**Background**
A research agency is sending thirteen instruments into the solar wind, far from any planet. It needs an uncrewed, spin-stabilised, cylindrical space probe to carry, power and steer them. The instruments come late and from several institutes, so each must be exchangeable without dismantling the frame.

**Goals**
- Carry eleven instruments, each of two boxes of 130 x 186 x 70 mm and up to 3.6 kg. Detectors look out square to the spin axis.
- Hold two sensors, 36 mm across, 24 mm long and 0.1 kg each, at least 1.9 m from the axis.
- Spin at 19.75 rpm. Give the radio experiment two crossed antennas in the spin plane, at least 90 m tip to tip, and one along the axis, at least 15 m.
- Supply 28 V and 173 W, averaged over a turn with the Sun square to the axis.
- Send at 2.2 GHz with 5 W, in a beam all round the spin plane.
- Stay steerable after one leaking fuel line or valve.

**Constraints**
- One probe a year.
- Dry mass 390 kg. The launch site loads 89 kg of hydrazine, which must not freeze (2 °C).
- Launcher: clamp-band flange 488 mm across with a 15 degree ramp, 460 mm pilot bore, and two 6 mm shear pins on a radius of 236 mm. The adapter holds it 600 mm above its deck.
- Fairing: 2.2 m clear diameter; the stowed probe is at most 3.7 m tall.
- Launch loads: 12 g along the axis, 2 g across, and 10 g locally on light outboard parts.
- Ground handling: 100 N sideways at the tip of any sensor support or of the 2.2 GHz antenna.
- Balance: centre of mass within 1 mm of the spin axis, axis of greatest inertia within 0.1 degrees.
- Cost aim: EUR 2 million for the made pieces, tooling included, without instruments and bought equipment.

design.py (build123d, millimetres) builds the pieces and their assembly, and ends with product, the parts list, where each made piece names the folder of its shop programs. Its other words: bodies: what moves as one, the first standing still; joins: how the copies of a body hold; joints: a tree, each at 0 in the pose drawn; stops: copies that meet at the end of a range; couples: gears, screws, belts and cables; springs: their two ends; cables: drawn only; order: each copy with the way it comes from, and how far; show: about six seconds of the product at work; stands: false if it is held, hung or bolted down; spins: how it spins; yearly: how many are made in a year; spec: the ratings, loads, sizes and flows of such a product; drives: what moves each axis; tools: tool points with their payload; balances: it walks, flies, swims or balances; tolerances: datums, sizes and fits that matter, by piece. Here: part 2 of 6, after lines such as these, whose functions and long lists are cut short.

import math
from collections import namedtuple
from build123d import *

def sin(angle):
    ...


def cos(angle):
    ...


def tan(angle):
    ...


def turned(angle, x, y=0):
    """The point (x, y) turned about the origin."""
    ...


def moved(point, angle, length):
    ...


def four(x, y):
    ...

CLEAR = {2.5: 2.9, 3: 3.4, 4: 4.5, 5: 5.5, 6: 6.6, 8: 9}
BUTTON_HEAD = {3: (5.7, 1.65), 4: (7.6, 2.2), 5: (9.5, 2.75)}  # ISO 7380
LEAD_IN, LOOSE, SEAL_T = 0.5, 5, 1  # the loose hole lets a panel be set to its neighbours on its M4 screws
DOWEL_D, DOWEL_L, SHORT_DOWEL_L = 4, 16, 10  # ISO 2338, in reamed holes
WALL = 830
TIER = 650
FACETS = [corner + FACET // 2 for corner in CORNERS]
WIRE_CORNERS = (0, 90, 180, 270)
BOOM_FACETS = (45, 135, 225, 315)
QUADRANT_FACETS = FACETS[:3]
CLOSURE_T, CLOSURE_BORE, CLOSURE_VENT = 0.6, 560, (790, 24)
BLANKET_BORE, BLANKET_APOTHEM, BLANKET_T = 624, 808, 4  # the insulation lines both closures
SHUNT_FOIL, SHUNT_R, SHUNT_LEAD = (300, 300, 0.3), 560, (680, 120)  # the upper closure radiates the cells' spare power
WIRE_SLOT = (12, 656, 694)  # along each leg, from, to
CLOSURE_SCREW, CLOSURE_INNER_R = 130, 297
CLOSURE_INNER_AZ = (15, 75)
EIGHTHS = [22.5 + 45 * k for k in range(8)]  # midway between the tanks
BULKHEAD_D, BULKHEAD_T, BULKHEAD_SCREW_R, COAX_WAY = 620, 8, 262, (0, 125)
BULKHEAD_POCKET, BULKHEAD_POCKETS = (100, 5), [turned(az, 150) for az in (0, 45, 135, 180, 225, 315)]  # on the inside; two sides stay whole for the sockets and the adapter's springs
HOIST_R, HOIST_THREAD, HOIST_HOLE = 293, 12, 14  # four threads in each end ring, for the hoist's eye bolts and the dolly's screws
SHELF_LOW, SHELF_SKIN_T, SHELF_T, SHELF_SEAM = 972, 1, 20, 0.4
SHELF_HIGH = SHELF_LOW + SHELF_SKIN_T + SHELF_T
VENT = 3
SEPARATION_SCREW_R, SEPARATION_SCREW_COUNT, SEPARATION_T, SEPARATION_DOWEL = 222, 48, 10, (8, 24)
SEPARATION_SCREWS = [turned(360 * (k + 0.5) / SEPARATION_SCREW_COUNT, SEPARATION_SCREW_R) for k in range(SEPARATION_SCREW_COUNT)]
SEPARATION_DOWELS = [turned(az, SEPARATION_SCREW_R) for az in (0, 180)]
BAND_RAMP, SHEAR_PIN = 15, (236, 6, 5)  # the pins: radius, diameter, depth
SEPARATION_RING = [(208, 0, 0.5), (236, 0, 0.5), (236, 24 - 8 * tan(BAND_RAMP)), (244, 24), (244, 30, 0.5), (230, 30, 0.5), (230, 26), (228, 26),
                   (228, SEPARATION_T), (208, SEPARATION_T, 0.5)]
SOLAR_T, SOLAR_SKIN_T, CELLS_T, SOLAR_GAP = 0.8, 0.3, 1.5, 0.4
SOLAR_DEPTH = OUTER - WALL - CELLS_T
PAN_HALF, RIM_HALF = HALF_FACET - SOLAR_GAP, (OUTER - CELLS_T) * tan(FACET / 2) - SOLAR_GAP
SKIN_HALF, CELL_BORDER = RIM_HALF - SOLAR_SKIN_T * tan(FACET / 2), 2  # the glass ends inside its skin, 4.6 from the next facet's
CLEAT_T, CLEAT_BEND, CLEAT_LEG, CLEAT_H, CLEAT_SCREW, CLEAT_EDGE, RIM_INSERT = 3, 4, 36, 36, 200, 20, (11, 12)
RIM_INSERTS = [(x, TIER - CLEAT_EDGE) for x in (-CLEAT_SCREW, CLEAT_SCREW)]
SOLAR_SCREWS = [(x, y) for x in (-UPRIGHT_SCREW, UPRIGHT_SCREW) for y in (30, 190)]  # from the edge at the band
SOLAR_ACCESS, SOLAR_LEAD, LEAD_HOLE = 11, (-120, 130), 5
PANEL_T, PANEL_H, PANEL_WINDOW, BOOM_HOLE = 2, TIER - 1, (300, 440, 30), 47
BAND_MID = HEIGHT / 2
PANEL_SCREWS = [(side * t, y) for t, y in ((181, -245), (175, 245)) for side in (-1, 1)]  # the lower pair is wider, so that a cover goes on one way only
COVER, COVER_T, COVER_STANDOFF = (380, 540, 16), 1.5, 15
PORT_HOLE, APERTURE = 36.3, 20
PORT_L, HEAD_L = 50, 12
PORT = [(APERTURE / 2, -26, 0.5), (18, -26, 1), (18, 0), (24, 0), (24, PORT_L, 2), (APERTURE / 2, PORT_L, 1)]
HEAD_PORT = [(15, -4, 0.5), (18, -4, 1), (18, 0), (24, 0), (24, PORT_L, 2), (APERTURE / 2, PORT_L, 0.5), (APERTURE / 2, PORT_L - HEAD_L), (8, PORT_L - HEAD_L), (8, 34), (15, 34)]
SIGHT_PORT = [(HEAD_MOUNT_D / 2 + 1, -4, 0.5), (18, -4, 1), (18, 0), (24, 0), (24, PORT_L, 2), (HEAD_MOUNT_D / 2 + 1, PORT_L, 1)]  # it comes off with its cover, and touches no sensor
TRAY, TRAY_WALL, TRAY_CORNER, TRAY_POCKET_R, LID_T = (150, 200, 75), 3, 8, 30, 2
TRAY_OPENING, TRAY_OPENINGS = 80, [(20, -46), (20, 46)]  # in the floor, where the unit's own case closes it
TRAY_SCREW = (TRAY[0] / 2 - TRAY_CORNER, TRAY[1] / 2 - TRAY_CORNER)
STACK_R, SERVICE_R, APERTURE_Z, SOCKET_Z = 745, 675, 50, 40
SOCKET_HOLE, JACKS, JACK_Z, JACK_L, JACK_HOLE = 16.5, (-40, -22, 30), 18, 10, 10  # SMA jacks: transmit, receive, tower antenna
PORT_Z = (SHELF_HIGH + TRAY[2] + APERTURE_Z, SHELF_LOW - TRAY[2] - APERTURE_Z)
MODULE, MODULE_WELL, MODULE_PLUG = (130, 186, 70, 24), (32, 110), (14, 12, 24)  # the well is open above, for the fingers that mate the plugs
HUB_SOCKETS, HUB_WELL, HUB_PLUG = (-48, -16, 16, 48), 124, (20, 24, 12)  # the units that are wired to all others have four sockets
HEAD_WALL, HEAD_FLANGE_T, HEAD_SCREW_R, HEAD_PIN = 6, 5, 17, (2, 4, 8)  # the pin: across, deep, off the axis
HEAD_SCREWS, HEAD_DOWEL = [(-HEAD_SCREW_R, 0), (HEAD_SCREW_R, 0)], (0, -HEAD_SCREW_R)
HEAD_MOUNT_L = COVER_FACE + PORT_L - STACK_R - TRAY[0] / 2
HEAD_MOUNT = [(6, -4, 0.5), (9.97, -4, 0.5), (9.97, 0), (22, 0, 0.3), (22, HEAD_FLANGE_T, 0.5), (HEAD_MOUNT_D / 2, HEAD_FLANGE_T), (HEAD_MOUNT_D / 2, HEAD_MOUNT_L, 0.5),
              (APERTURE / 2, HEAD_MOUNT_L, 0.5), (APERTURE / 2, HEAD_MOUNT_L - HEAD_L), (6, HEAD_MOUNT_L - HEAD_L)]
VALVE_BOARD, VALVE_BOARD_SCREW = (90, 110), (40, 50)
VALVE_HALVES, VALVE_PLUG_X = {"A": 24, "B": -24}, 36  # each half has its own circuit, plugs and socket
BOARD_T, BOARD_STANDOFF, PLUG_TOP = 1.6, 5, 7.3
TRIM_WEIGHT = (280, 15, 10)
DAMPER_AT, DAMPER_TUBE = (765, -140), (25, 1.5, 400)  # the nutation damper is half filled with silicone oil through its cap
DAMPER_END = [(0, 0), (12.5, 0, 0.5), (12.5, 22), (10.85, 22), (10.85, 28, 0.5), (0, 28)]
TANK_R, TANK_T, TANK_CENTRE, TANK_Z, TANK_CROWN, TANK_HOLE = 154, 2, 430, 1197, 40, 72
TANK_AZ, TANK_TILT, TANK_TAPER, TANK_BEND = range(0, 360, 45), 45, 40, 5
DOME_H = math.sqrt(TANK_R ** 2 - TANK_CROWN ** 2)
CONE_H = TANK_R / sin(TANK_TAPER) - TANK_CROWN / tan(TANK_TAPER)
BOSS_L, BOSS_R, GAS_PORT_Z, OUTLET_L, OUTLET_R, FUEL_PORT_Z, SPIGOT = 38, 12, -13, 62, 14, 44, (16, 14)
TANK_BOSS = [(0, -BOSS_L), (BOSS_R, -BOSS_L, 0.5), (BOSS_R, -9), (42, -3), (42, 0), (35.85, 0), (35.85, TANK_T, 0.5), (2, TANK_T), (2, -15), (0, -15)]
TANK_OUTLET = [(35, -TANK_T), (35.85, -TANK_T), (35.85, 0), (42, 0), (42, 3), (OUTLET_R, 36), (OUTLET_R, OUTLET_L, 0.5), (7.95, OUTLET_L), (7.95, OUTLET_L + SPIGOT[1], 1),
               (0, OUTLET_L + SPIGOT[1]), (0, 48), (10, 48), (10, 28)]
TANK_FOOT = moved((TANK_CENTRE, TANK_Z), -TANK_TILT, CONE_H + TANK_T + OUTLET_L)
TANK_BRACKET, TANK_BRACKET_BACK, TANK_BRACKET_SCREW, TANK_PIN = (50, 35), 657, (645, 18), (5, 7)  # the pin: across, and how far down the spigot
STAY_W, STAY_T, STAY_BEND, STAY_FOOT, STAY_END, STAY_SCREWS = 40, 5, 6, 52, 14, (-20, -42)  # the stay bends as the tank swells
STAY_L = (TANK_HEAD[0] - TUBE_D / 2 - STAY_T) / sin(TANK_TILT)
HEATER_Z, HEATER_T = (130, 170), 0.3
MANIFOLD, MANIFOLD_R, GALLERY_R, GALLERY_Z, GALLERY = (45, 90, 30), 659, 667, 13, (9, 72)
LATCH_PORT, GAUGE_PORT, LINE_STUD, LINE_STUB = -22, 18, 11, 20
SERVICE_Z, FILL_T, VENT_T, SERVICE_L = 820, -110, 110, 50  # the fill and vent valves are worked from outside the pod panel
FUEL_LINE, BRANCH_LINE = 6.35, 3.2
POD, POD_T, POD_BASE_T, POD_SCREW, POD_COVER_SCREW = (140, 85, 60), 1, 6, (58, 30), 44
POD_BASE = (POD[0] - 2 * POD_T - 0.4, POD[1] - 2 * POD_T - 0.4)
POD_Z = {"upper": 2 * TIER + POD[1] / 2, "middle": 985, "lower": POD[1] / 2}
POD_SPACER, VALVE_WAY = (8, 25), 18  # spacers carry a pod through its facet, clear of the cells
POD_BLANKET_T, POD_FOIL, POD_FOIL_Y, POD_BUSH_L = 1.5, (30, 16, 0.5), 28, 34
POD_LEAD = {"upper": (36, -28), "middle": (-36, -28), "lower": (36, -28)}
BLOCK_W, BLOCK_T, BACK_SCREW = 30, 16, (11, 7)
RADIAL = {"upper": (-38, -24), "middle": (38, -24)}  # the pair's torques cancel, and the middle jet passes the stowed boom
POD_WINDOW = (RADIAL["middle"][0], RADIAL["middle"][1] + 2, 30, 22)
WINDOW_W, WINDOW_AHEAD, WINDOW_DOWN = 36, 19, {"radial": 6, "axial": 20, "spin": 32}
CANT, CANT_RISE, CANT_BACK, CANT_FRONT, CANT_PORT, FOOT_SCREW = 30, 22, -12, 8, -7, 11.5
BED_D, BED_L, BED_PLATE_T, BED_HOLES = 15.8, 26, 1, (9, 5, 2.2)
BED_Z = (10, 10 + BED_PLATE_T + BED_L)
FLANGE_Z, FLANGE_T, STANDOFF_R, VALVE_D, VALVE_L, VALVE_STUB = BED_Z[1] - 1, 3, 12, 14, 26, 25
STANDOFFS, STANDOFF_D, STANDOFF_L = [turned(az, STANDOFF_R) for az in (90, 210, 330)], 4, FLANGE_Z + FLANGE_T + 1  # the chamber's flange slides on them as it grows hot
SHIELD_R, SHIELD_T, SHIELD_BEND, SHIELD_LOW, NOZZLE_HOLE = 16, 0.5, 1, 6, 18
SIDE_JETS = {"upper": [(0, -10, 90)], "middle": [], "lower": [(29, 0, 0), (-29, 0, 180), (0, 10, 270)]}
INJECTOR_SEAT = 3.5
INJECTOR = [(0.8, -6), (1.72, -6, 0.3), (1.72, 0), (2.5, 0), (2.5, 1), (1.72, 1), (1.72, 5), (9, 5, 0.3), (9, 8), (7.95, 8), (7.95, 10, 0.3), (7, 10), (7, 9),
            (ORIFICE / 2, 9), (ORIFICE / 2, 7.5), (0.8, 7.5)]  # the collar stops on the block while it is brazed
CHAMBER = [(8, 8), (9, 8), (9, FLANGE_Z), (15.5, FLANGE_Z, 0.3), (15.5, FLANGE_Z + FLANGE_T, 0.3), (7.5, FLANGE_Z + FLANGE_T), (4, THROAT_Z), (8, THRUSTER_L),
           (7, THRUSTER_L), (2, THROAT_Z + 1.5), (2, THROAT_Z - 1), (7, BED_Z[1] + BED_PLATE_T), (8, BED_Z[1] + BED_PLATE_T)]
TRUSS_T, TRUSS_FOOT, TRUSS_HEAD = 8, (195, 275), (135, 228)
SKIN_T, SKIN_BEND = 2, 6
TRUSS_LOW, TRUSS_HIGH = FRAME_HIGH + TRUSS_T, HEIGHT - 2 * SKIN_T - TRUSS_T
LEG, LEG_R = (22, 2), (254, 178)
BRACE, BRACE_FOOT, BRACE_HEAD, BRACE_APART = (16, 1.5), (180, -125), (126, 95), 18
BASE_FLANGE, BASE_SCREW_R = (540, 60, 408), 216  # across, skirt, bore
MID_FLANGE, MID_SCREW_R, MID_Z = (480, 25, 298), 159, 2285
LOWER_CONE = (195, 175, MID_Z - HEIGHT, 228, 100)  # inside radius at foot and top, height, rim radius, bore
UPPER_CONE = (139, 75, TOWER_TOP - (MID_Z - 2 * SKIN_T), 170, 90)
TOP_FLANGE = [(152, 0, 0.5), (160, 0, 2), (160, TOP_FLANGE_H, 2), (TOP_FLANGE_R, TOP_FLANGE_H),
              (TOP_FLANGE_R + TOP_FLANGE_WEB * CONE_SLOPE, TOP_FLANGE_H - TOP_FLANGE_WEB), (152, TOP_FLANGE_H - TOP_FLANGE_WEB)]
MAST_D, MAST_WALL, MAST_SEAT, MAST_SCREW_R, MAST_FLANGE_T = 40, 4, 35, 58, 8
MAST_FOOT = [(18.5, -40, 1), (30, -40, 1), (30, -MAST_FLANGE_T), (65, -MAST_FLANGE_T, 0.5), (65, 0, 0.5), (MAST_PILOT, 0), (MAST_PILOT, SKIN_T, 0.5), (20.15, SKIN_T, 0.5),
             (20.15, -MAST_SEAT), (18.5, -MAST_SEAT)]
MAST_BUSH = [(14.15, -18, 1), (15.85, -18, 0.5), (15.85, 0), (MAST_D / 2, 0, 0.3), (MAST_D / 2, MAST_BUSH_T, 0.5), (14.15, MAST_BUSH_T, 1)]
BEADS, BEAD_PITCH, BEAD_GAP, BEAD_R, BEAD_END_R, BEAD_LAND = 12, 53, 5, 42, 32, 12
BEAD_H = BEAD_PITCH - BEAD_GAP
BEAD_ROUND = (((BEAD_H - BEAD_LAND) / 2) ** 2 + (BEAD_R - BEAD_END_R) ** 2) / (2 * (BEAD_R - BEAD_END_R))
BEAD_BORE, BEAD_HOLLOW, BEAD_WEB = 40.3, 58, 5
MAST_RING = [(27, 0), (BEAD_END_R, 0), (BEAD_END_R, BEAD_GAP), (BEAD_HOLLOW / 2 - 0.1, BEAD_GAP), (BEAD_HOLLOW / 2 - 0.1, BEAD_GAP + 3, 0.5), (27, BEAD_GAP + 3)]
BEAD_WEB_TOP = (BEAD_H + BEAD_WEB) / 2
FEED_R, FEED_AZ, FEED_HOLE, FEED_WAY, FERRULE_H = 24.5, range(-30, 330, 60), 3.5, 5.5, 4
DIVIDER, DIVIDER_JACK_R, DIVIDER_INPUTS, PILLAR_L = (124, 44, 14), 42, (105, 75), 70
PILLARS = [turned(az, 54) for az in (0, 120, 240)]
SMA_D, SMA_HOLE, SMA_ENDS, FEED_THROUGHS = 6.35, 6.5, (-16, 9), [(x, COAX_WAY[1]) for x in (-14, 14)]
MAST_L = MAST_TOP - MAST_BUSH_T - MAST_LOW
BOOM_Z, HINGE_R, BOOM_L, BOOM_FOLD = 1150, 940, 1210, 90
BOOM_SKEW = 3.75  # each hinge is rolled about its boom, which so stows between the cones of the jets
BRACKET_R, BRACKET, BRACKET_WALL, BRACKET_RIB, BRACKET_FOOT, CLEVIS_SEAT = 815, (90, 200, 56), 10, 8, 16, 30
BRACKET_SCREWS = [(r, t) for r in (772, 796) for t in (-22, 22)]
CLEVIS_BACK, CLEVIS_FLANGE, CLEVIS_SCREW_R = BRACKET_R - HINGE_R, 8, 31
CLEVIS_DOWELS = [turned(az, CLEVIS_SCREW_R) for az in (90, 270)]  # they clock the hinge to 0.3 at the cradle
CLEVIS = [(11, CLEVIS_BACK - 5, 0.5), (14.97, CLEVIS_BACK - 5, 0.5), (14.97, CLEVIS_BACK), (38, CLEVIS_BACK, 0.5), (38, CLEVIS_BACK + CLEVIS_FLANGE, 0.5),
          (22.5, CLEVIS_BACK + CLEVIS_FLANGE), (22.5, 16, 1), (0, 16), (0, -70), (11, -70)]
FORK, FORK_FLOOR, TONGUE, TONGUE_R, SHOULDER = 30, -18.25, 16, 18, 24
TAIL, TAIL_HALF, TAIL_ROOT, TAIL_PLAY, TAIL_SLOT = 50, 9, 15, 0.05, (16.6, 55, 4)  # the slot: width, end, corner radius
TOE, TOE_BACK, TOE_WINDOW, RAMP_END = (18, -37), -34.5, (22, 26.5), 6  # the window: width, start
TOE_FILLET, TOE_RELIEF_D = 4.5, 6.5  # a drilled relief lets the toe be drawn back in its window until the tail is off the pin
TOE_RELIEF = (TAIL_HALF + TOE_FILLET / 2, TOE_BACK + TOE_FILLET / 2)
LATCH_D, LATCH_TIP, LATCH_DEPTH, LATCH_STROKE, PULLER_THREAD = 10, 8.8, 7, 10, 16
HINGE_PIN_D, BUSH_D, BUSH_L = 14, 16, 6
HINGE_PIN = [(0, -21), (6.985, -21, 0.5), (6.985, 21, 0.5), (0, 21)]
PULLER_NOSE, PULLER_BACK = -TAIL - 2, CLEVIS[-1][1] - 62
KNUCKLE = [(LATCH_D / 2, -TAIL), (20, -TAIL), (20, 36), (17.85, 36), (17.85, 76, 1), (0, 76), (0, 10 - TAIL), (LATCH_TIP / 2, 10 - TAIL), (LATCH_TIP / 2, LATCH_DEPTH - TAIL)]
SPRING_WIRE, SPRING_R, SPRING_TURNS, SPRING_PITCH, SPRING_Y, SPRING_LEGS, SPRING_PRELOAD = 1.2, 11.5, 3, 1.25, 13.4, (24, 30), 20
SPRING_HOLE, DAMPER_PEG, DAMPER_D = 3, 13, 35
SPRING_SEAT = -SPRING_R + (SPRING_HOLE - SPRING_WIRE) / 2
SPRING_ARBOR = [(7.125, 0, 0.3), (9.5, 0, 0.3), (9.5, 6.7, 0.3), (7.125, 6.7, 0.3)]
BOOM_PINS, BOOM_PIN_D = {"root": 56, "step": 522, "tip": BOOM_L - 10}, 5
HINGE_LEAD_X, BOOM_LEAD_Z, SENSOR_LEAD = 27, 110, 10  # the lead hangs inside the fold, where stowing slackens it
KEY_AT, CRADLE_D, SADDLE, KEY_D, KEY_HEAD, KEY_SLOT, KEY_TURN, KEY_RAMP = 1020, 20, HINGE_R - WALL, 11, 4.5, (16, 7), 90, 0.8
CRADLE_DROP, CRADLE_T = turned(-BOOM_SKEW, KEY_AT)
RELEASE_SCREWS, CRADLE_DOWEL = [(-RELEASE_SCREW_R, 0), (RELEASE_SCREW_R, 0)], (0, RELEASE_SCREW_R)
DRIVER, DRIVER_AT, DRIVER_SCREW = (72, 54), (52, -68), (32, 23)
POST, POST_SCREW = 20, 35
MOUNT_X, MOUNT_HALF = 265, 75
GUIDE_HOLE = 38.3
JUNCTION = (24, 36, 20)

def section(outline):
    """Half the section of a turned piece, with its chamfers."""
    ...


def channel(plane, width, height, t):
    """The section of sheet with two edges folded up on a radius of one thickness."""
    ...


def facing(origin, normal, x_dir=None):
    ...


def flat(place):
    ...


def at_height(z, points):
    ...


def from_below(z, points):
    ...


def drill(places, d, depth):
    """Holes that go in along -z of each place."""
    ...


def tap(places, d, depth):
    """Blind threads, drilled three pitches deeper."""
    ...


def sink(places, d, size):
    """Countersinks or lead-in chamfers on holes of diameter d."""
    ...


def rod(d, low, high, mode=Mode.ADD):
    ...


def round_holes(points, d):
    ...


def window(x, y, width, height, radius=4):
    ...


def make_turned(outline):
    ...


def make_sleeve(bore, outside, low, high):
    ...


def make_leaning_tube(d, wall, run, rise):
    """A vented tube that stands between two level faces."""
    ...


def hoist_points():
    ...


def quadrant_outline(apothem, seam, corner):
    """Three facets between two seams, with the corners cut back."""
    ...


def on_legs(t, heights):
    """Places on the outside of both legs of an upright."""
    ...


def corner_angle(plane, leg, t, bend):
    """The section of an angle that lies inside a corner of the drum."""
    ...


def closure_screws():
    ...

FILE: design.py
def closure_outline(apothem, bore):
    Polygon(*quadrant_outline(apothem, SHELF_SEAM, 3), align=None)
    Circle(bore / 2, mode=Mode.SUBTRACT)
    with Locations(Rot(0, 0, QUADRANT_FACETS[1]) * Pos(WALL, 0)):  # open to the rim, so that the closure comes off past the fuel line
        SlotCenterToCenter(2 * (WALL - CLOSURE_VENT[0]), CLOSURE_VENT[1], mode=Mode.SUBTRACT)


def make_closure():
    with BuildPart() as closure:
        with BuildSketch():
            closure_outline(WALL - 0.5, CLOSURE_BORE)
            round_holes(closure_screws(), CLEAR[4])
            round_holes(hoist_points()[:1], HOIST_HOLE)
        extrude(amount=CLOSURE_T)
    return closure.part


def make_blanket():
    with BuildPart() as blanket:
        with BuildSketch():
            closure_outline(BLANKET_APOTHEM, BLANKET_BORE)
            round_holes([turned(QUADRANT_FACETS[1], *SHUNT_LEAD)], LEAD_HOLE)
        extrude(amount=BLANKET_T)
        with Locations(Rot(0, 0, QUADRANT_FACETS[1]) * Pos(SHUNT_R, 0, 0)):  # where it lies over a shunt's foil
            Box(SHUNT_FOIL[0] + 4, SHUNT_FOIL[1] + 4, 2 * SHUNT_FOIL[2] + 0.4, mode=Mode.SUBTRACT)
    return blanket.part


def make_shunt_foil():
    with BuildPart() as foil:
        Box(*SHUNT_FOIL, align=(Align.CENTER, Align.CENTER, Align.MIN))
    return foil.part


def make_bulkhead(launcher_side=False):
    with BuildPart() as bulkhead:
        with BuildSketch():
            Circle(BULKHEAD_D / 2)
            Circle(GUIDE_HOLE / 2, mode=Mode.SUBTRACT)
            round_holes([turned(az, BULKHEAD_SCREW_R) for az in FACETS], CLEAR[6])
            round_holes([turned(corner + az, CLOSURE_INNER_R) for corner in WIRE_CORNERS for az in CLOSURE_INNER_AZ], 4)
            round_holes(four(MOUNT_HALF, POST_SCREW), CLEAR[5])
            round_holes(hoist_points(), HOIST_HOLE)
            if launcher_side:
                round_holes([COAX_WAY], SOCKET_HOLE)
                round_holes(SEPARATION_SCREWS, CLEAR[6])
                round_holes(SEPARATION_DOWELS, SEPARATION_DOWEL[0])
            else:
                round_holes(FEED_THROUGHS, SMA_HOLE)
        extrude(amount=BULKHEAD_T)
        drill(from_below(0, BULKHEAD_POCKETS), *BULKHEAD_POCKET)
    return bulkhead.part


def make_lower_bulkhead():
    return make_bulkhead(launcher_side=True)


def make_separation_ring():
    with BuildPart() as ring:
        revolve(section(SEPARATION_RING), Axis.Z)
        drill(at_height(SEPARATION_T, SEPARATION_SCREWS), CLEAR[6], SEPARATION_T)
        drill(at_height(SEPARATION_T, SEPARATION_DOWELS), SEPARATION_DOWEL[0], SEPARATION_T)
        drill(at_height(SEPARATION_RING[4][1], [turned(az, SHEAR_PIN[0]) for az in (90, 270)]), *SHEAR_PIN[1:])
    return ring.part


# ---------------------------------------------------------------- solar rings and band

def on_facet(kind):
    """Where a pod lies on a facet whose y runs from the band to the rim."""
    return Pos(0, POD[1] / 2) if kind == "upper" else Pos(0, TIER - POD[1] / 2) * Rot(0, 0, 180)


def cradle_place():
    return Pos(-CRADLE_T, TIER - BOOM_Z + CRADLE_DROP) * Rot(0, 0, 180 - BOOM_SKEW)


def solar_cutouts(kind, screw_d, pod_screw_d, dowelled=False):
    """The holes in a facet, which is plain or of the kind that carries the "upper" pod, the "lower" pod and a cradle, or only a "cradle"."""
    round_holes(SOLAR_SCREWS, screw_d)
    if kind in ("lower", "cradle"):
        with Locations(cradle_place()):
            round_holes([(0, 0)], CRADLE_D + 0.3)
            if dowelled:
                round_holes([CRADLE_DOWEL], DOWEL_D + 0.2)
    if kind in POD_Z:
        with Locations(on_facet(kind)):
            round_holes(four(*POD_SCREW), pod_screw_d)
            round_holes([flat(jet.valve) for jet in jets(kind)], VALVE_WAY)
            round_holes([POD_LEAD[kind]], LEAD_HOLE + 0.2)


def mitre():
    """Trims a layer to the facet's sides, which meet the next facet's on the corner's radius."""
    with BuildSketch(Plane.XZ) as wedge:
        Polygon((-PAN_HALF, 0), (PAN_HALF, 0), (PAN_HALF, 2 * SOLAR_T), (RIM_HALF, SOLAR_DEPTH), (-RIM_HALF, SOLAR_DEPTH), (-PAN_HALF, 2 * SOLAR_T), align=None)
    extrude(wedge.sketch, amount=TIER, both=True, mode=Mode.INTERSECT)


def make_solar_pan(kind=None):
    with BuildPart() as pan:
        extrude(channel(Plane(origin=(0, TIER / 2, 0), x_dir=(0, 1, 0), z_dir=(1, 0, 0)), TIER, SOLAR_DEPTH, SOLAR_T), amount=RIM_HALF, both=True)
        mitre()
        with BuildSketch():
            with Locations((0, TIER / 2)):
                Rectangle(2 * TIER, 2 * TIER)
            solar_cutouts(kind, LOOSE, CLEAR[4], dowelled=True)
            round_holes([SOLAR_LEAD], LEAD_HOLE)
            round_holes(RIM_INSERTS, CLEAR[4])
        extrude(amount=SOLAR_DEPTH, mode=Mode.INTERSECT)
    return pan.part


def make_solar_layer(kind, low, high, dowelled=False):
    with BuildPart() as layer:
        with BuildSketch(Plane.XY.offset(low)):
            with Locations((0, TIER / 2)):
                Rectangle(2 * SKIN_HALF, TIER - 4 * SOLAR_T)
            solar_cutouts(kind, SOLAR_ACCESS, POD_SPACER[0] + 0.2, dowelled)
            round_holes([SOLAR_LEAD], LEAD_HOLE)
        extrude(amount=high - low)
    return layer.part


def make_solar_core(kind=None):
    with BuildPart() as core:
        add(make_solar_layer(kind, SOLAR_T, SOLAR_DEPTH - SOLAR_SKIN_T, dowelled=True))
        mitre()
        drill(from_below(SOLAR_T, RIM_INSERTS), RIM_INSERT[0] + 0.2, RIM_INSERT[1] + 0.1)
    return core.part


def make_solar_skin(kind=None):
    """The sandwich's outer face, which bears the load under the cells."""
    return make_solar_layer(kind, SOLAR_DEPTH - SOLAR_SKIN_T, SOLAR_DEPTH)


def make_cell_sheet(kind=None):
    with BuildPart() as cells:
        with BuildSketch(Plane.XY.offset(SOLAR_DEPTH)):
            with Locations((0, TIER / 2)):
                Rectangle(2 * (RIM_HALF - CELL_BORDER), TIER - 2 * CELL_BORDER)
            solar_cutouts(kind, SOLAR_ACCESS, POD_SPACER[0])
            if kind in POD_Z:
                with Locations(on_facet(kind)):
                    Rectangle(*(size + 2 * (POD_BLANKET_T + 1) for size in POD[:2]), mode=Mode.SUBTRACT)
        extrude(amount=CELLS_T)
    return cells.part


def make_rim_insert():
    d, length = RIM_INSERT
    with BuildPart() as insert:
        rod(d, 0, length)
        rod(4, 0, length - 1.5, Mode.SUBTRACT)
    return insert.part


def make_rim_cleat():
    with BuildPart() as cleat:
        extrude(corner_angle(Plane.XY, CLEAT_LEG, CLEAT_T, CLEAT_BEND), amount=CLEAT_H / 2, both=True)
        drill(on_legs(CLEAT_SCREW, [0]), LOOSE, CLEAT_T)
    return cleat.part


def make_band_panel(kind="cover"):
    with BuildPart() as panel:
        with BuildSketch():
            Rectangle(2 * PAN_HALF, PANEL_H)
            round_holes(PANEL_SCREWS, LOOSE)
            if kind == "cover":
                window(0, 0, *PANEL_WINDOW)
                window(-PAN_HALF, -PANEL_H / 2, 2 * WIRE_SLOT[0], 2 * (WIRE_SLOT[2] - TIER))
            else:
                round_holes([(0, BOOM_Z - BAND_MID)], BOOM_HOLE)
            if kind == "boom":
                down, t = turned(-BOOM_SKEW, HINGE_LEAD_X)
                window(t, BOOM_Z - BAND_MID - down + 2, 8, 16, 3)
            if kind == "pod":
                round_holes([(t, SERVICE_Z - BAND_MID) for t in (FILL_T, VENT_T)], SOCKET_HOLE)
                with Locations((0, POD_Z["middle"] - BAND_MID)):
                    window(*POD_WINDOW)
                    round_holes(four(*POD_SCREW), CLEAR[4])
                    round_holes([POD_LEAD["middle"]], LEAD_HOLE + 0.2)
        extrude(amount=PANEL_T)
    return panel.part


def fold_pan(width, length, height, t):
    """A floor on z = 0 with four edges folded up."""
    extrude(channel(Plane.XZ, width, height, t), amount=length / 2 - 2 * t, both=True)
    extrude(channel(Plane.YZ, length, height, t), amount=width / 2 - 2 * t, both=True)


def make_band_cover():
    with BuildPart() as cover:
        fold_pan(*COVER, COVER_T)
        drill(at_height(COVER_T, PANEL_SCREWS), LOOSE, COVER_T)
        drill(at_height(COVER_T, [(0, z - BAND_MID) for z in PORT_Z]), PORT_HOLE, COVER_T)
    return cover.part


def make_port():
    return make_turned(PORT)


def make_head_port():
    return make_turned(HEAD_PORT)


def make_sight_port():
    return make_turned(SIGHT_PORT)


# ---------------------------------------------------------------- equipment

def socket_row(board=False, hub=False):
    return list(VALVE_HALVES.values() if board else HUB_SOCKETS if hub else [0])


def socket_places(row):
    return [facing((-TRAY[0] / 2, y, SOCKET_Z), (-1, 0, 0)) for y in row]


def jack_places(count):
    return [facing((-TRAY[0] / 2, y, JACK_Z), (-1, 0, 0)) for y in JACKS[:count]]


def tray_front():
    """The middle of the aperture on a tray's outer wall, with y up."""
    return facing((TRAY[0] / 2, 0, APERTURE_Z), (1, 0, 0), (0, 1, 0))


def tray_pocket(head=False):
    """Its middle and its size; the wall under a sensor's mount is thicker."""
    front = HEAD_WALL if head else TRAY_WALL
    return ((TRAY_WALL - front) / 2, 0), TRAY[0] - TRAY_WALL - front, TRAY[1] - 2 * TRAY_WALL


def make_tray(aperture=False, board=False, jacks=0, hub=False, head=False):
    middle, width, length = tray_pocket(head)
    with BuildPart() as tray:
        with BuildSketch():
            RectangleRounded(*TRAY[:2], TRAY_CORNER)
            round_holes(four(*TRAY_SCREW), CLEAR[6])
        extrude(amount=TRAY[2])
        with BuildSketch(Plane.XY.offset(TRAY_WALL)):
            with Locations(middle):
                RectangleRounded(width, length, TRAY_POCKET_R)
        extrude(amount=TRAY[2], mode=Mode.SUBTRACT)
        drill(socket_places(socket_row(board, hub)), SOCKET_HOLE, TRAY_WALL)
        if jacks:
            drill(jack_places(jacks), JACK_HOLE, TRAY_WALL)
        if aperture or head:
            drill([tray_front()], APERTURE, HEAD_WALL)
        if head:
            drill([tray_front() * Pos(*point) for point in HEAD_SCREWS], 3, HEAD_WALL)
            drill([tray_front() * Pos(*HEAD_DOWEL)], DOWEL_D, HEAD_WALL)
        if board:
            drill(at_height(TRAY_WALL, four(*VALVE_BOARD_SCREW)), 3, TRAY_WALL)
        else:
            drill(at_height(TRAY_WALL, TRAY_OPENINGS), TRAY_OPENING, TRAY_WALL)
    return tray.part


def make_head_mount():
    d, depth, off = HEAD_PIN
    with BuildPart() as mount:
        revolve(section(HEAD_MOUNT), Axis.Z)
        drill(at_height(HEAD_FLANGE_T, HEAD_SCREWS), CLEAR[3], HEAD_FLANGE_T)
        drill(at_height(HEAD_FLANGE_T, [HEAD_DOWEL]), DOWEL_D, HEAD_FLANGE_T)
        drill([Pos(0, off, HEAD_MOUNT_L - HEAD_L)], d, depth)
    return mount.part


def make_tray_lid():
    with BuildPart() as lid:
        with BuildSketch():
            RectangleRounded(*TRAY[:2], TRAY_CORNER)
            round_holes(four(*TRAY_SCREW), CLEAR[6])
            Circle(VENT / 2, mode=Mode.SUBTRACT)
        extrude(amount=LID_T)
    return lid.part


def make_module(sensor=False, jacks=0, hub=False):
    """A bought electronics or detector unit that is bonded to a tray's floor; its plugs lie in a well."""
    depth, width = MODULE_WELL
    with BuildPart() as module:
        with BuildSketch(Plane.XY.offset(TRAY_WALL)):
            RectangleRounded(*MODULE[:2], MODULE[3])
            window(-MODULE[0] / 2, 0, 2 * depth, HUB_WELL if hub else width)
        extrude(amount=MODULE[2])
        if hub:
            with Locations(*((depth - MODULE[0] / 2, y, TRAY_WALL) for y in HUB_SOCKETS)):
                Box(*HUB_PLUG, align=(Align.MAX, Align.CENTER, Align.MIN))
        else:
            with Locations(((depth - MODULE[0]) / 2, (width - MODULE_PLUG[1]) / 2, SOCKET_Z)):
                Box(*MODULE_PLUG)
        for y in JACKS[:jacks]:
            with Locations(facing((depth - MODULE[0] / 2, y, JACK_Z), (-1, 0, 0))):
                rod(8, 0, JACK_L)
        if sensor:
            with Locations(facing((MODULE[0] / 2, 0, APERTURE_Z), (1, 0, 0))):
                rod(APERTURE + 10, 0, 6)
                rod(APERTURE, 2, 6, Mode.SUBTRACT)
    return module.part


def make_socket(neck=8):
    with BuildPart() as socket:
        rod(16, -neck, 0)
        with BuildSketch():
            RegularPolygon(10, 6, major_radius=False)
        extrude(amount=3)
        rod(17, 3, 22)  # the keyed plug of the harness, mated
    return socket.part


def make_head(slit=False, dome=False):
    """What lies in a port's mouth: an omni antenna, a Sun sensor's slit, or the scanner's dome."""
    with BuildPart() as head:
        rod(APERTURE - 0.15, PORT_L - HEAD_L, PORT_L)
        with Locations((0, 0, PORT_L)):
            if slit:
                Box(2, 16, 2, mode=Mode.SUBTRACT)
            if dome:
                Sphere(8)
        if slit or dome:
            with Locations((0, HEAD_PIN[2])):
                rod(HEAD_PIN[0] - 0.03, PORT_L - HEAD_L - HEAD_PIN[1] + 1, PORT_L - HEAD_L)
    return head.part


def make_junction():
    with BuildPart() as junction:
        Box(*JUNCTION, align=(Align.CENTER, Align.CENTER, Align.MIN))
        fillet(junction.edges().filter_by(Axis.Z), 3)
    return junction.part


def make_board(size, screw):
    with BuildPart() as board:
        with BuildSketch():
            Rectangle(*size)
            round_holes(four(*screw), 3.2)
        extrude(amount=BOARD_T)
    return board.part


def make_valve_board():
    return make_board(VALVE_BOARD, VALVE_BOARD_SCREW)


def make_driver_board():
    return make_board(DRIVER, DRIVER_SCREW)


def make_trim_weight():
    length, width, height = TRIM_WEIGHT
    with BuildPart() as weight:
        Box(width, length, height, align=(Align.CENTER, Align.CENTER, Align.MIN))
        drill(at_height(height, [(0, -CLOSURE_SCREW), (0, CLOSURE_SCREW)]), CLEAR[4], height)
    return weight.part


def make_damper_tube():
    d, wall, length = DAMPER_TUBE
    return make_sleeve(d - 2 * wall, d, 0, length)


def make_damper_end(cap=False):
    with BuildPart() as end:
        revolve(section(DAMPER_END), Axis.Z)
        tap(from_below(0, [(0, 0)]), 8, 13)
        if cap:
            rod(VENT, 0, DAMPER_END[-1][1], Mode.SUBTRACT)
    return end.part


# ---------------------------------------------------------------- propulsion

def cone_radius(z, wall):
    return ((TANK_R + wall) / sin(TANK_TAPER) - z) * tan(TANK_TAPER)


def make_tank_half(cone):
    """A spun shell with its girth on z = 0: a dome, or a dome that runs out in a cone."""
    with BuildPart() as shell:
        for wall, mode in ((TANK_T, Mode.ADD), (0, Mode.SUBTRACT)):
            r, top = TANK_R + wall, (CONE_H if cone else DOME_H) + wall
            with BuildSketch(Plane.XZ) as half:
                with BuildLine():
                    end = turned(TANK_TAPER, r) if cone else (math.sqrt(r ** 2 - top ** 2), top)
                    RadiusArc((r, 0), end, -r)
                    Polyline(end, *[(cone_radius(top, wall), top)] * cone, (0, top), (0, 0), (r, 0))
                make_face()
                if cone:
                    fillet(half.vertices().group_by(Axis.Y)[-1].sort_by(Axis.X)[-1], TANK_BEND + wall)
            revolve(axis=Axis.Z, mode=mode)
        rod(TANK_HOLE, 0, 2 * TANK_R, Mode.SUBTRACT)
    return shell.part


def make_tank_dome():
    return make_tank_half(cone=False)


def make_tank_cone():
    return make_tank_half(cone=True)


def make_tank_boss():
    with BuildPart() as boss:
        revolve(section(TANK_BOSS), Axis.Z)
        tap(from_below(-BOSS_L, [(0, 0)]), 8, 14)
        drill([facing((BOSS_R, 0, GAS_PORT_Z), (1, 0, 0))], BRANCH_LINE, BOSS_R)
    return boss.part


def make_tank_outlet():
    with BuildPart() as outlet:
        revolve(section(TANK_OUTLET), Axis.Z)
        drill([facing((OUTLET_R, 0, FUEL_PORT_Z), (1, 0, 0))], FUEL_LINE + 0.05, OUTLET_R)
        drill([facing((SPIGOT[0] / 2, 0, OUTLET_L + TANK_PIN[1]), (1, 0, 0))], TANK_PIN[0], SPIGOT[0])
    return outlet.part


def make_tank_heater():
    with BuildPart() as heater:
        inside, outside = ([(cone_radius(z, TANK_T + 0.03 + wall), z) for z in HEATER_Z] for wall in (0, HEATER_T))
        revolve(section(inside + outside[::-1]), Axis.Z)
    return heater.part


def make_tank_bracket():
    """A wedge with its origin on the tank's axis, where the outlet's shoulder bears."""
    width, height = TANK_BRACKET
    low, back = SHELF_HIGH - TANK_FOOT[1], TANK_BRACKET_BACK - TANK_FOOT[0]
    high, seat = low + height, facing((0, 0, 0), (-cos(TANK_TILT), 0, sin(TANK_TILT)))
    with BuildPart() as bracket:
        with BuildSketch(Plane.XZ):
            Polygon((low * tan(TANK_TILT), low), (back, low), (back, high), (high * tan(TANK_TILT), high), align=None)
        extrude(amount=width / 2, both=True)
        drill([seat], SPIGOT[0], SPIGOT[1] + 1)
        sink([seat], SPIGOT[0], LEAD_IN)
        x, z = turned(-TANK_TILT, TANK_PIN[1])
        drill(across(z, width / 2, x), TANK_PIN[0], width)
        drill(at_height(high, [(TANK_BRACKET_SCREW[0] - TANK_FOOT[0], side * TANK_BRACKET_SCREW[1]) for side in (-1, 1)]), CLEAR[5], height)
    return bracket.part


def make_tank_stay():
    """Its foot lies on z = 0, with x up the thrust tube."""
    inside, outside = (0, STAY_T), (STAY_T * tan(TANK_TILT / 2), 0)
    end = moved(inside, TANK_TILT, STAY_L + STAY_END)
    with BuildPart() as stay:
        with BuildSketch(Plane.XZ) as angle:
            Polygon((-STAY_FOOT, 0), outside, moved(end, TANK_TILT - 90, STAY_T), end, inside, (-STAY_FOOT, STAY_T), align=None)
            fillet(angle.vertices().sort_by_distance((*outside, 0))[0], STAY_BEND + STAY_T)
            fillet(angle.vertices().sort_by_distance((*inside, 0))[0], STAY_BEND)
        extrude(amount=STAY_W / 2, both=True)
        x, z = moved(inside, TANK_TILT, STAY_L)
        drill([facing((x, 0, z), (-sin(TANK_TILT), 0, cos(TANK_TILT)))], CLEAR[8], STAY_T)
        drill(at_height(STAY_T, [(x, 0) for x in STAY_SCREWS]), 5, STAY_T)
    return stay.part


def manifold_ports():
    width, length, height = MANIFOLD
    x = GALLERY_R - MANIFOLD_R
    return {"Fuel filter": facing((x, length / 2, GALLERY_Z), (0, 1, 0)), "Latch valve": Pos(x, LATCH_PORT, height), "Pressure transducer": Pos(x, GAUGE_PORT, height)}


def manifold_screws():
    return [(TANK_BRACKET_SCREW[0] - MANIFOLD_R, side * TANK_BRACKET_SCREW[1]) for side in (-1, 1)]


def make_manifold():
    inlet, *on_top = manifold_ports().values()
    with BuildPart() as manifold:
        Box(*MANIFOLD, align=(Align.CENTER, Align.CENTER, Align.MIN))
        drill([inlet], *GALLERY)
        drill(on_top, GALLERY[0], MANIFOLD[2] - GALLERY_Z)
        drill([inlet, *on_top], 10, LINE_STUD + 1.5)
        drill(at_height(MANIFOLD[2], manifold_screws()), CLEAR[5], MANIFOLD[2])
    return manifold.part


def make_line_unit(d, length, closed=False):
    """A bought valve, filter or transducer with an M10 x 1 stud, and a stub long enough for the orbital welding head."""
    with BuildPart() as unit:
        rod(10, -LINE_STUD, 0)
        with BuildSketch():
            RegularPolygon(7, 6, major_radius=False)
        extrude(amount=6)
        rod(d, 6, length - LINE_STUB)
        rod(FUEL_LINE, length - LINE_STUB, length)
        rod(4, -LINE_STUD, 0 if closed else length, Mode.SUBTRACT)  # a transducer's passage ends at its diaphragm
    return unit.part


def make_service_valve():
    """Its neck passes through the panel, and ends in the cap."""
    with BuildPart() as valve:
        rod(FUEL_LINE, -SERVICE_L, LINE_STUB - SERVICE_L)
        rod(14, LINE_STUB - SERVICE_L, 0)
        with BuildSketch():
            RegularPolygon(9.5, 6, major_radius=False)
        extrude(amount=-5)
        rod(16, 0, 8)
        rod(12, 8, 18)
        rod(4, -SERVICE_L, 8, Mode.SUBTRACT)
    return valve.part


def block_back():
    """The valve's port between the two screws."""
    return from_below(-BLOCK_T, [(-BACK_SCREW[0], BACK_SCREW[1]), (0, 0), BACK_SCREW])

def block_foot():
    return from_below(0, [(CANT_PORT, y) for y in (-FOOT_SCREW, 0, FOOT_SCREW)])


def canted_face():
    return facing((0, 0, CANT_RISE), (cos(CANT), 0, sin(CANT)), (0, -1, 0))


def drill_block(face, left, port, right):
    tap([left, right], 3, 7.5)
    tap([port], 5, 7)
    drill([face], INJECTOR_SEAT, 11)
    tap([face * standoff for standoff in at_height(0, STANDOFFS)], 2.5, 6.5)


def make_thruster_block():
    with BuildPart() as block:
        Box(BLOCK_W, BLOCK_W, BLOCK_T, align=(Align.CENTER, Align.CENTER, Align.MAX))
        drill_block(Pos(0, 0, 0), *block_back())
    return block.part


def make_canted_block():
    with BuildPart() as block:
        with BuildSketch(Plane.XZ):
            Polygon((CANT_BACK, 0), (CANT_FRONT, 0), *((x, CANT_RISE - x / tan(CANT)) for x in (CANT_FRONT, CANT_BACK)), align=None)
        extrude(amount=BLOCK_W / 2, both=True)
        drill_block(canted_face(), *block_foot())
        drill(block_foot()[1:2], 2, CANT_RISE + CANT_PORT * tan(CANT))
    return block.part


def make_injector():
    return make_turned(INJECTOR)


def make_chamber():
    with BuildPart() as chamber:
        revolve(section(CHAMBER), Axis.Z)
        drill(at_height(FLANGE_Z + FLANGE_T, STANDOFFS), STANDOFF_D + 0.3, FLANGE_T)
    return chamber.part


def make_heat_shield():
    """A gilded cup that the standoffs hold over the chamber."""
    top, outside = STANDOFF_L + SHIELD_T, SHIELD_R + SHIELD_T
    with BuildPart() as shield:
        with BuildSketch(Plane.XZ) as half:
            Polygon((NOZZLE_HOLE / 2, STANDOFF_L), (SHIELD_R, STANDOFF_L), (SHIELD_R, SHIELD_LOW), (outside, SHIELD_LOW), (outside, top), (NOZZLE_HOLE / 2, top), align=None)
            fillet(half.vertices().sort_by_distance((outside, top, 0))[0], SHIELD_BEND + SHIELD_T)
            fillet(half.vertices().sort_by_distance((SHIELD_R, STANDOFF_L, 0))[0], SHIELD_BEND)
        revolve(axis=Axis.Z)
        drill(at_height(top, STANDOFFS), CLEAR[2.5], SHIELD_T)
    return shield.part


def make_standoff():
    with BuildPart() as standoff:
        rod(2.5, -5, 0)
        rod(STANDOFF_D, 0, STANDOFF_L)
        rod(2.5, STANDOFF_L - 7, STANDOFF_L, Mode.SUBTRACT)
        with Locations((-STANDOFF_D + 0.4, 0, 4), (STANDOFF_D - 0.4, 0, 4)):  # spanner flats
            Box(STANDOFF_D, STANDOFF_D, 4, mode=Mode.SUBTRACT)
    return standoff.part


def make_bed_plate():
    count, radius, d = BED_HOLES
    with BuildPart() as plate:
        with BuildSketch():
            Circle(BED_D / 2)
            with PolarLocations(radius, count):
                Circle(d / 2, mode=Mode.SUBTRACT)
        extrude(amount=BED_PLATE_T)
    return plate.part


def make_catalyst():
    count, radius, d = BED_HOLES
    with BuildPart() as bed:
        rod(BED_D, BED_Z[0] + BED_PLATE_T, BED_Z[1])
        with PolarLocations(radius, count):
            rod(d, 0, BED_Z[1], Mode.SUBTRACT)
    return bed.part


def make_thruster_valve():
    with BuildPart() as valve:
        rod(5, -6, 0)
        rod(VALVE_D, 0, VALVE_L)
        rod(BRANCH_LINE, VALVE_L, VALVE_L + VALVE_STUB)
        rod(1.6, -6, VALVE_L + VALVE_STUB, Mode.SUBTRACT)
    return valve.part


Jet = namedtuple("Jet", "block seat face valve screws")


def jets(tier):
    """The thrusters of a pod, seen from the back of its base. Every valve passes through the base, and is welded to its line inside the drum."""
    def jet(block, seat, face, left, port, right):
        return Jet(block, seat, seat * face, seat * port, [seat * left, seat * right])

    canted = [jet("Canted block", Pos(x, y, POD_BASE_T) * Rot(0, 0, way), canted_face(), *block_foot()) for x, y, way in SIDE_JETS[tier]]
    return canted + ([jet("Thruster block", Pos(*RADIAL[tier], POD_BASE_T + BLOCK_T), Location(), *block_back())] if tier in RADIAL else [])


def pod_cover_screws(length):
    return [facing((x, side * length / 2, POD_BASE_T / 2), (0, side, 0)) for side in (-1, 1) for x in (-POD_COVER_SCREW, POD_COVER_SCREW)]


def make_pod_base(tier):
    with BuildPart() as base:
        with BuildSketch():
            RectangleRounded(*POD_BASE, 3)
            round_holes(four(*POD_SCREW), 4)
            round_holes([flat(screw) for jet in jets(tier) for screw in jet.screws], CLEAR[3])
            round_holes([flat(jet.valve) for jet in jets(tier)], VALVE_D + 0.5)
            round_holes([POD_LEAD[tier]], LEAD_HOLE)
        extrude(amount=POD_BASE_T)
        tap(pod_cover_screws(POD_BASE[1]), 3, 7)
    return base.part


def pod_cover_holes():
    """Holes in the sides: the way that the side faces, the place along it, the depth below the face, the diameter."""
    return [(way, x, POD[2] - POD_BASE_T / 2, CLEAR[3]) for way in (90, 270) for x in (-POD_COVER_SCREW, POD_COVER_SCREW)]


def pod_windows(tier, to_rim):
    """For each window: the way that it faces, how far out that side lies, its place along the side, and its reach back across the face and down the side.
    The cover lies face down, so its x is the pod's -x. Its slots for the spin thrusters run to the rim, so that it goes on over their nozzles."""
    windows = []
    for x, y, way in SIDE_JETS[tier]:
        axial = way % 180 > 0
        side, down = POD[axial] / 2, WINDOW_DOWN["axial"] if axial else POD[2] + 1 if to_rim else WINDOW_DOWN["spin"]
        windows.append((180 - way, side, 0, side - turned(-way, x, y)[0] - WINDOW_AHEAD, down))
    if tier in RADIAL:
        x, y = RADIAL[tier]
        windows.append((270, POD[1] / 2, -x, POD[1] / 2 + y + WINDOW_W / 2, WINDOW_DOWN["radial"]))
    return windows


def cut_pod_windows(tier, to_rim):
    for way, side, along, back, down in pod_windows(tier, to_rim):
        with Locations(Rot(0, 0, way) * Pos(side, along, 0)):
            Box(2 * back, WINDOW_W, 2 * down, mode=Mode.SUBTRACT)


def pod_side_holes(thickness):
    return [facing((along, sin(way) * (POD[1] / 2 + thickness), depth), (*turned(way, 1), 0)) for way, along, depth, _ in pod_cover_holes()]


def make_pod_cover(tier):
    with BuildPart() as cover:
        fold_pan(*POD, POD_T)
        drill(pod_side_holes(0), CLEAR[3], POD_T)
        cut_pod_windows(tier, to_rim=True)
    return cover.part


def make_pod_blanket(tier):
    width, length, height = POD
    with BuildPart() as blanket:
        with Locations((0, 0, height)):
            Box(width + 2 * POD_BLANKET_T, length + 2 * POD_BLANKET_T, height + POD_BLANKET_T, align=(Align.CENTER, Align.CENTER, Align.MAX))
            fillet(blanket.edges() - blanket.edges().group_by(Axis.Z)[-1], POD_BLANKET_T)
            Box(width, length, height, align=(Align.CENTER, Align.CENTER, Align.MAX), mode=Mode.SUBTRACT)
        drill(pod_side_holes(POD_BLANKET_T), BUTTON_HEAD[3][0] + 1, POD_BLANKET_T)
        cut_pod_windows(tier, to_rim=False)
    return blanket.part


def make_pod_heater():
    with BuildPart() as foil:
        Box(*POD_FOIL, align=(Align.CENTER, Align.CENTER, Align.MIN))
        with Locations((-POD_FOIL[0] / 4, 0)):
            rod(10, POD_FOIL[2], 5)  # the thermostat
    return foil.part


# ---------------------------------------------------------------- tower

def make_truss_ring(radii, screw_r, azimuths, d):
    with BuildPart() as ring:
        with BuildSketch():
            Circle(radii[1])
            Circle(radii[0], mode=Mode.SUBTRACT)
            round_holes([turned(az, screw_r) for az in azimuths], d)
        extrude(amount=TRUSS_T)
    return ring.part


def make_truss_foot():
    return make_truss_ring(TRUSS_FOOT, BULKHEAD_SCREW_R, FACETS, CLEAR[6])


def make_truss_head():
    return make_truss_ring(TRUSS_HEAD, BASE_SCREW_R, EIGHTHS, 5)


def make_truss_leg():
    return make_leaning_tube(*LEG, LEG_R[0] - LEG_R[1], TRUSS_HIGH - TRUSS_LOW)


def make_truss_brace():
    return make_leaning_tube(*BRACE, math.dist(BRACE_FOOT, BRACE_HEAD), TRUSS_HIGH - TRUSS_LOW)


def make_flange_pan(across, skirt, bore, screw_r, screw_d):
    """A spun flange, its upper face on z = 0."""
    with BuildPart() as pan:
        with BuildSketch(Plane.XZ) as half:
            r = across / 2
            Polygon((bore / 2, 0), (bore / 2, -SKIN_T), (r - SKIN_T, -SKIN_T), (r - SKIN_T, -skirt), (r, -skirt), (r, 0), align=None)
            fillet(half.vertices().sort_by_distance((r, 0, 0))[0], SKIN_BEND + SKIN_T)
            fillet(half.vertices().sort_by_distance((r - SKIN_T, -SKIN_T, 0))[0], SKIN_BEND)
        revolve(axis=Axis.Z)
        drill(at_height(0, [turned(az, screw_r) for az in EIGHTHS]), screw_d, SKIN_T)
    return pan.part


def make_base_flange():
    return make_flange_pan(*BASE_FLANGE, BASE_SCREW_R, CLEAR[5])


def make_middle_flange():
    return make_flange_pan(*MID_FLANGE, MID_SCREW_R, CLEAR[4])


def cone_section(foot, top, height, rim, bore):
    """A spun cone with a flat top and a rim that stands on z = 0."""
    slope = (foot - top) / (height - 2 * SKIN_T)
    wall = SKIN_T * math.hypot(1, slope)
    inside = [(top, height - SKIN_T), (foot + slope * SKIN_T, 0)]
    outside = [(foot + wall, SKIN_T), (top + wall - slope * SKIN_T, height)]
    with BuildSketch(Plane.XZ) as half:
        Polygon((bore / 2, height - SKIN_T), *inside, (rim, 0), (rim, SKIN_T), *outside, (bore / 2, height), align=None)
        for point, radius in zip(inside + outside, (SKIN_BEND, SKIN_BEND + SKIN_T) * 2):
            fillet(half.vertices().sort_by_distance((*point, 0))[0], radius)
    return half.sketch


def make_lower_cone():
    with BuildPart() as cone:
        revolve(cone_section(*LOWER_CONE), Axis.Z)
        drill(at_height(SKIN_T, [turned(az, BASE_SCREW_R) for az in EIGHTHS]), CLEAR[5], SKIN_T)
        drill(at_height(LOWER_CONE[2], [turned(az, MID_SCREW_R) for az in EIGHTHS]), 5.4, SKIN_T)  # for M4 clinch nuts
    return cone.part


def mast_screws():
    return [turned(az, MAST_SCREW_R) for az in BOOM_FACETS]


def feed_holes():
    return [turned(az, FEED_R) for az in FEED_AZ]


def make_upper_cone():
    with BuildPart() as cone:
        revolve(cone_section(*UPPER_CONE), Axis.Z)
        drill(at_height(SKIN_T, [turned(az, MID_SCREW_R) for az in EIGHTHS]), CLEAR[4], SKIN_T)
        drill(at_height(UPPER_CONE[2], mast_screws()), CLEAR[5], SKIN_T)
    return cone.part


def make_top_flange():
    return make_turned(TOP_FLANGE)


def make_mast_foot():
    with BuildPart() as foot:
        revolve(section(MAST_FOOT), Axis.Z)
        drill(at_height(0, mast_screws()), 5, MAST_FLANGE_T)
        drill(at_height(0, PILLARS), 4, MAST_FLANGE_T)
        drill(at_height(SKIN_T, feed_holes()), FEED_WAY, SKIN_T - MAST_FOOT[0][1])
    return foot.part


def make_mast_tube():
    return make_sleeve(MAST_D - 2 * MAST_WALL, MAST_D, 0, MAST_L)


def make_mast_bush():
    return make_turned(MAST_BUSH)


def make_mast_bead():
    hollow = BEAD_WEB_TOP - BEAD_WEB
    with BuildPart() as bead:
        with BuildSketch(Plane.XZ):
            with BuildLine():
                low, high = (BEAD_H - BEAD_LAND) / 2, (BEAD_H + BEAD_LAND) / 2
                RadiusArc((BEAD_END_R, 0), (BEAD_R, low), -BEAD_ROUND)
                Line((BEAD_R, low), (BEAD_R, high))
                RadiusArc((BEAD_R, high), (BEAD_END_R, BEAD_H), -BEAD_ROUND)
                Polyline((BEAD_END_R, BEAD_H), (BEAD_BORE / 2, BEAD_H), (BEAD_BORE / 2, 0), (BEAD_END_R, 0))
            make_face()
        revolve(axis=Axis.Z)
        ends = [Pos(0, 0, BEAD_H), *from_below(0, [(0, 0)])]
        drill(ends, BEAD_HOLLOW, hollow)
        sink([end * Pos(0, 0, -hollow) for end in ends], BEAD_BORE, LEAD_IN)
        drill(at_height(BEAD_WEB_TOP, feed_holes()), FEED_HOLE, BEAD_WEB)
    return bead.part


def make_mast_ring():
    return make_turned(MAST_RING)


def make_divider():
    outside, bore, height = DIVIDER
    with BuildPart() as divider:
        with BuildSketch():
            Circle(outside / 2)
            Circle(bore / 2, mode=Mode.SUBTRACT)
            round_holes(PILLARS, CLEAR[4])
        extrude(amount=height)
        with Locations(*at_height(height, [turned(az, DIVIDER_JACK_R) for az in FEED_AZ]), *from_below(0, [turned(az, DIVIDER_JACK_R) for az in DIVIDER_INPUTS])):
            rod(8, 0, JACK_L)
    return divider.part


def make_pillar():
    with BuildPart() as pillar:
        with BuildSketch():
            RegularPolygon(3.5, 6, major_radius=False)
        extrude(amount=PILLAR_L)
        rod(4, -6, 0)
        rod(4, PILLAR_L - 9, PILLAR_L, Mode.SUBTRACT)
    return pillar.part


def make_feed_through():
    with BuildPart() as adapter:
        rod(SMA_D, *SMA_ENDS)
        with BuildSketch():
            RegularPolygon(4.75, 6, major_radius=False)
        extrude(amount=2)
    return adapter.part


def make_ferrule(bore):
    with BuildPart() as ferrule:
        rod(FEED_HOLE + 0.05, -BEAD_WEB, 0)
        rod(5, 0, 0.5)
        rod(bore + 0.8, 0.5, FERRULE_H)
        rod(bore, -BEAD_WEB, FERRULE_H, Mode.SUBTRACT)
    return ferrule.part


# ---------------------------------------------------------------- booms

def clevis_screws():
    return [turned(az, CLEVIS_SCREW_R) for az in BOOM_FACETS]


def across(z, radius, x=0):
    """The place on +y from which a cross hole goes in."""
    return [facing((x, radius, z), (0, 1, 0))]


def make_boom_bracket():
    """It lies on its outer face, with the boom's axis at the origin and y up."""
    width, height, depth = BRACKET
    foot = SHELF_HIGH - BOOM_Z

    def behind_clevis(points):
        return at_height(BRACKET_WALL, [turned(BOOM_SKEW, -y, -x) for x, y in points])

    with BuildPart() as bracket:
        with Locations((0, foot, 0)):
            Box(width, height, depth, align=(Align.CENTER, Align.MIN, Align.MIN))
        with BuildSketch(Plane.XY.offset(BRACKET_WALL)):
            with Locations((0, foot + BRACKET_FOOT + height)):
                RectangleRounded(width - 2 * BRACKET_RIB, 2 * height, 11)
        extrude(amount=depth, mode=Mode.SUBTRACT)
        drill([Pos(0, 0, BRACKET_WALL)], CLEVIS_SEAT, BRACKET_WALL)
        drill(behind_clevis(clevis_screws()), 5, BRACKET_WALL)
        drill(behind_clevis(CLEVIS_DOWELS), DOWEL_D, BRACKET_WALL)
        drill(behind_clevis([(HINGE_LEAD_X, 0)]), LEAD_HOLE + 0.2, BRACKET_WALL)
        drill([facing((t, foot, BRACKET_R - r), (0, -1, 0)) for r, t in BRACKET_SCREWS], 6, BRACKET_FOOT)
    return bracket.part


def make_clevis():
    radius = CLEVIS[6][0]
    with BuildPart() as clevis:
        revolve(section(CLEVIS), Axis.Z)
        with Locations((0, 0, FORK_FLOOR)):
            Box(4 * radius, FORK, 2 * radius, align=(Align.CENTER, Align.CENTER, Align.MIN), mode=Mode.SUBTRACT)
        with BuildSketch(Plane.YZ.offset(TAIL_HALF + TAIL_PLAY)):
            RectangleRounded(TAIL_SLOT[0], 2 * TAIL_SLOT[1], TAIL_SLOT[2])
        extrude(amount=-2 * radius, mode=Mode.SUBTRACT)
        with BuildSketch(Plane.YZ.offset(TAIL_HALF - 1)):
            with Locations((0, -TAIL_SLOT[1])):
                RectangleRounded(TOE_WINDOW[0], TAIL_SLOT[1] - TOE_WINDOW[1], TAIL_SLOT[2], align=(Align.CENTER, Align.MIN))
        extrude(amount=radius, mode=Mode.SUBTRACT)
        drill(across(0, radius), BUSH_D, 2 * radius)
        drill([Pos(0, 0, PULLER_NOSE)], PULLER_THREAD, PULLER_NOSE - CLEVIS[-1][1])
        drill([Pos(SPRING_SEAT, SPRING_Y, FORK_FLOOR)], SPRING_HOLE, 8)
        drill(at_height(CLEVIS_BACK + CLEVIS_FLANGE, clevis_screws()), CLEAR[5], CLEVIS_FLANGE)
        drill(at_height(CLEVIS_BACK + CLEVIS_FLANGE, CLEVIS_DOWELS), DOWEL_D, CLEVIS_FLANGE)
        drill([Pos(HINGE_LEAD_X, 0, CLEVIS_BACK + CLEVIS_FLANGE)], LEAD_HOLE, CLEVIS_FLANGE)
    return clevis.part


def tongue_outline():
    """In x and z; the nose is cut back to clear the fork's floor."""
    heel, ramp = ((x, -math.sqrt(TAIL ** 2 - x ** 2)) for x in (-TAIL_HALF, RAMP_END))
    with BuildSketch() as tongue:
        with BuildLine():
            Polyline(ramp, TOE, (TOE[0], TOE_BACK), (TAIL_HALF, TOE_BACK), (TAIL_HALF, -TAIL_ROOT), (TONGUE_R, 0), (TONGUE_R, SHOULDER), (-TONGUE_R, SHOULDER), (-TONGUE_R, -6), heel)
            RadiusArc(heel, ramp, -TAIL)
        make_face()
        for z, radius in ((-TAIL_ROOT, 8), (TOE_BACK, TOE_FILLET)):
            fillet(tongue.vertices().sort_by_distance((TAIL_HALF, z, 0))[0], radius)
    return tongue.sketch


def make_knuckle():
    radius = KNUCKLE[1][0]
    with BuildPart() as knuckle:
        extrude(Plane.XZ * tongue_outline(), amount=TONGUE / 2, both=True)
        rod(2 * radius, SHOULDER, KNUCKLE[5][1])
        revolve(section(KNUCKLE), Axis.Z, mode=Mode.INTERSECT)
        drill(across(0, TONGUE / 2), HINGE_PIN_D, TONGUE)
        drill([facing((-TONGUE_R, 0, 0), (-1, 0, 0))], 4, TONGUE_R)  # for the hinge pin's set screw
        drill(across(DAMPER_PEG, TONGUE / 2), 3, TONGUE)
        drill(across(TOE_RELIEF[1], TONGUE / 2, TOE_RELIEF[0]), TOE_RELIEF_D, TONGUE)
        drill(from_below(SHOULDER, [(SPRING_SEAT, SPRING_Y - SPRING_TURNS * SPRING_PITCH)]), SPRING_HOLE, 8)
        drill(across(BOOM_PINS["root"], radius), BOOM_PIN_D, 2 * radius)
    return knuckle.part


def make_hinge_pin():
    return make_turned(HINGE_PIN)


def make_spring_arbor():
    return make_turned(SPRING_ARBOR)


def make_hinge_spring():
    with BuildPart() as spring:
        with BuildLine() as path:
            coil = Helix(SPRING_PITCH, SPRING_TURNS * SPRING_PITCH, SPRING_R, lefthand=True)
            Line(coil @ 0 + (0, SPRING_LEGS[0], 0), coil @ 0)
            Line(coil @ 1, coil @ 1 - (0, SPRING_LEGS[1], 0))
        with BuildSketch(Plane(origin=(SPRING_R, SPRING_LEGS[0], 0), z_dir=(0, -1, 0))):
            Circle(SPRING_WIRE / 2)
        sweep(path=path.wire())
    return spring.part


def make_damper_case():
    with BuildPart() as case:
        with BuildSketch():
            Circle(DAMPER_D / 2)
            Rectangle(24, -FORK_FLOOR, align=(Align.CENTER, Align.MIN))  # bears on the fork's floor
            Circle(HINGE_PIN_D / 2 + 0.06, mode=Mode.SUBTRACT)
        extrude(amount=6)
        rod(DAMPER_D - 3.8, 2, 6, Mode.SUBTRACT)
    return case.part


def make_damper_rotor():
    with BuildPart() as rotor:
        rod(DAMPER_D - 4, 2.05, 7)
        rod(HINGE_PIN_D + 0.2, 2, 7, Mode.SUBTRACT)
        with Locations((0, -DAMPER_PEG)):
            rod(2.9, 7, 13)
    return rotor.part
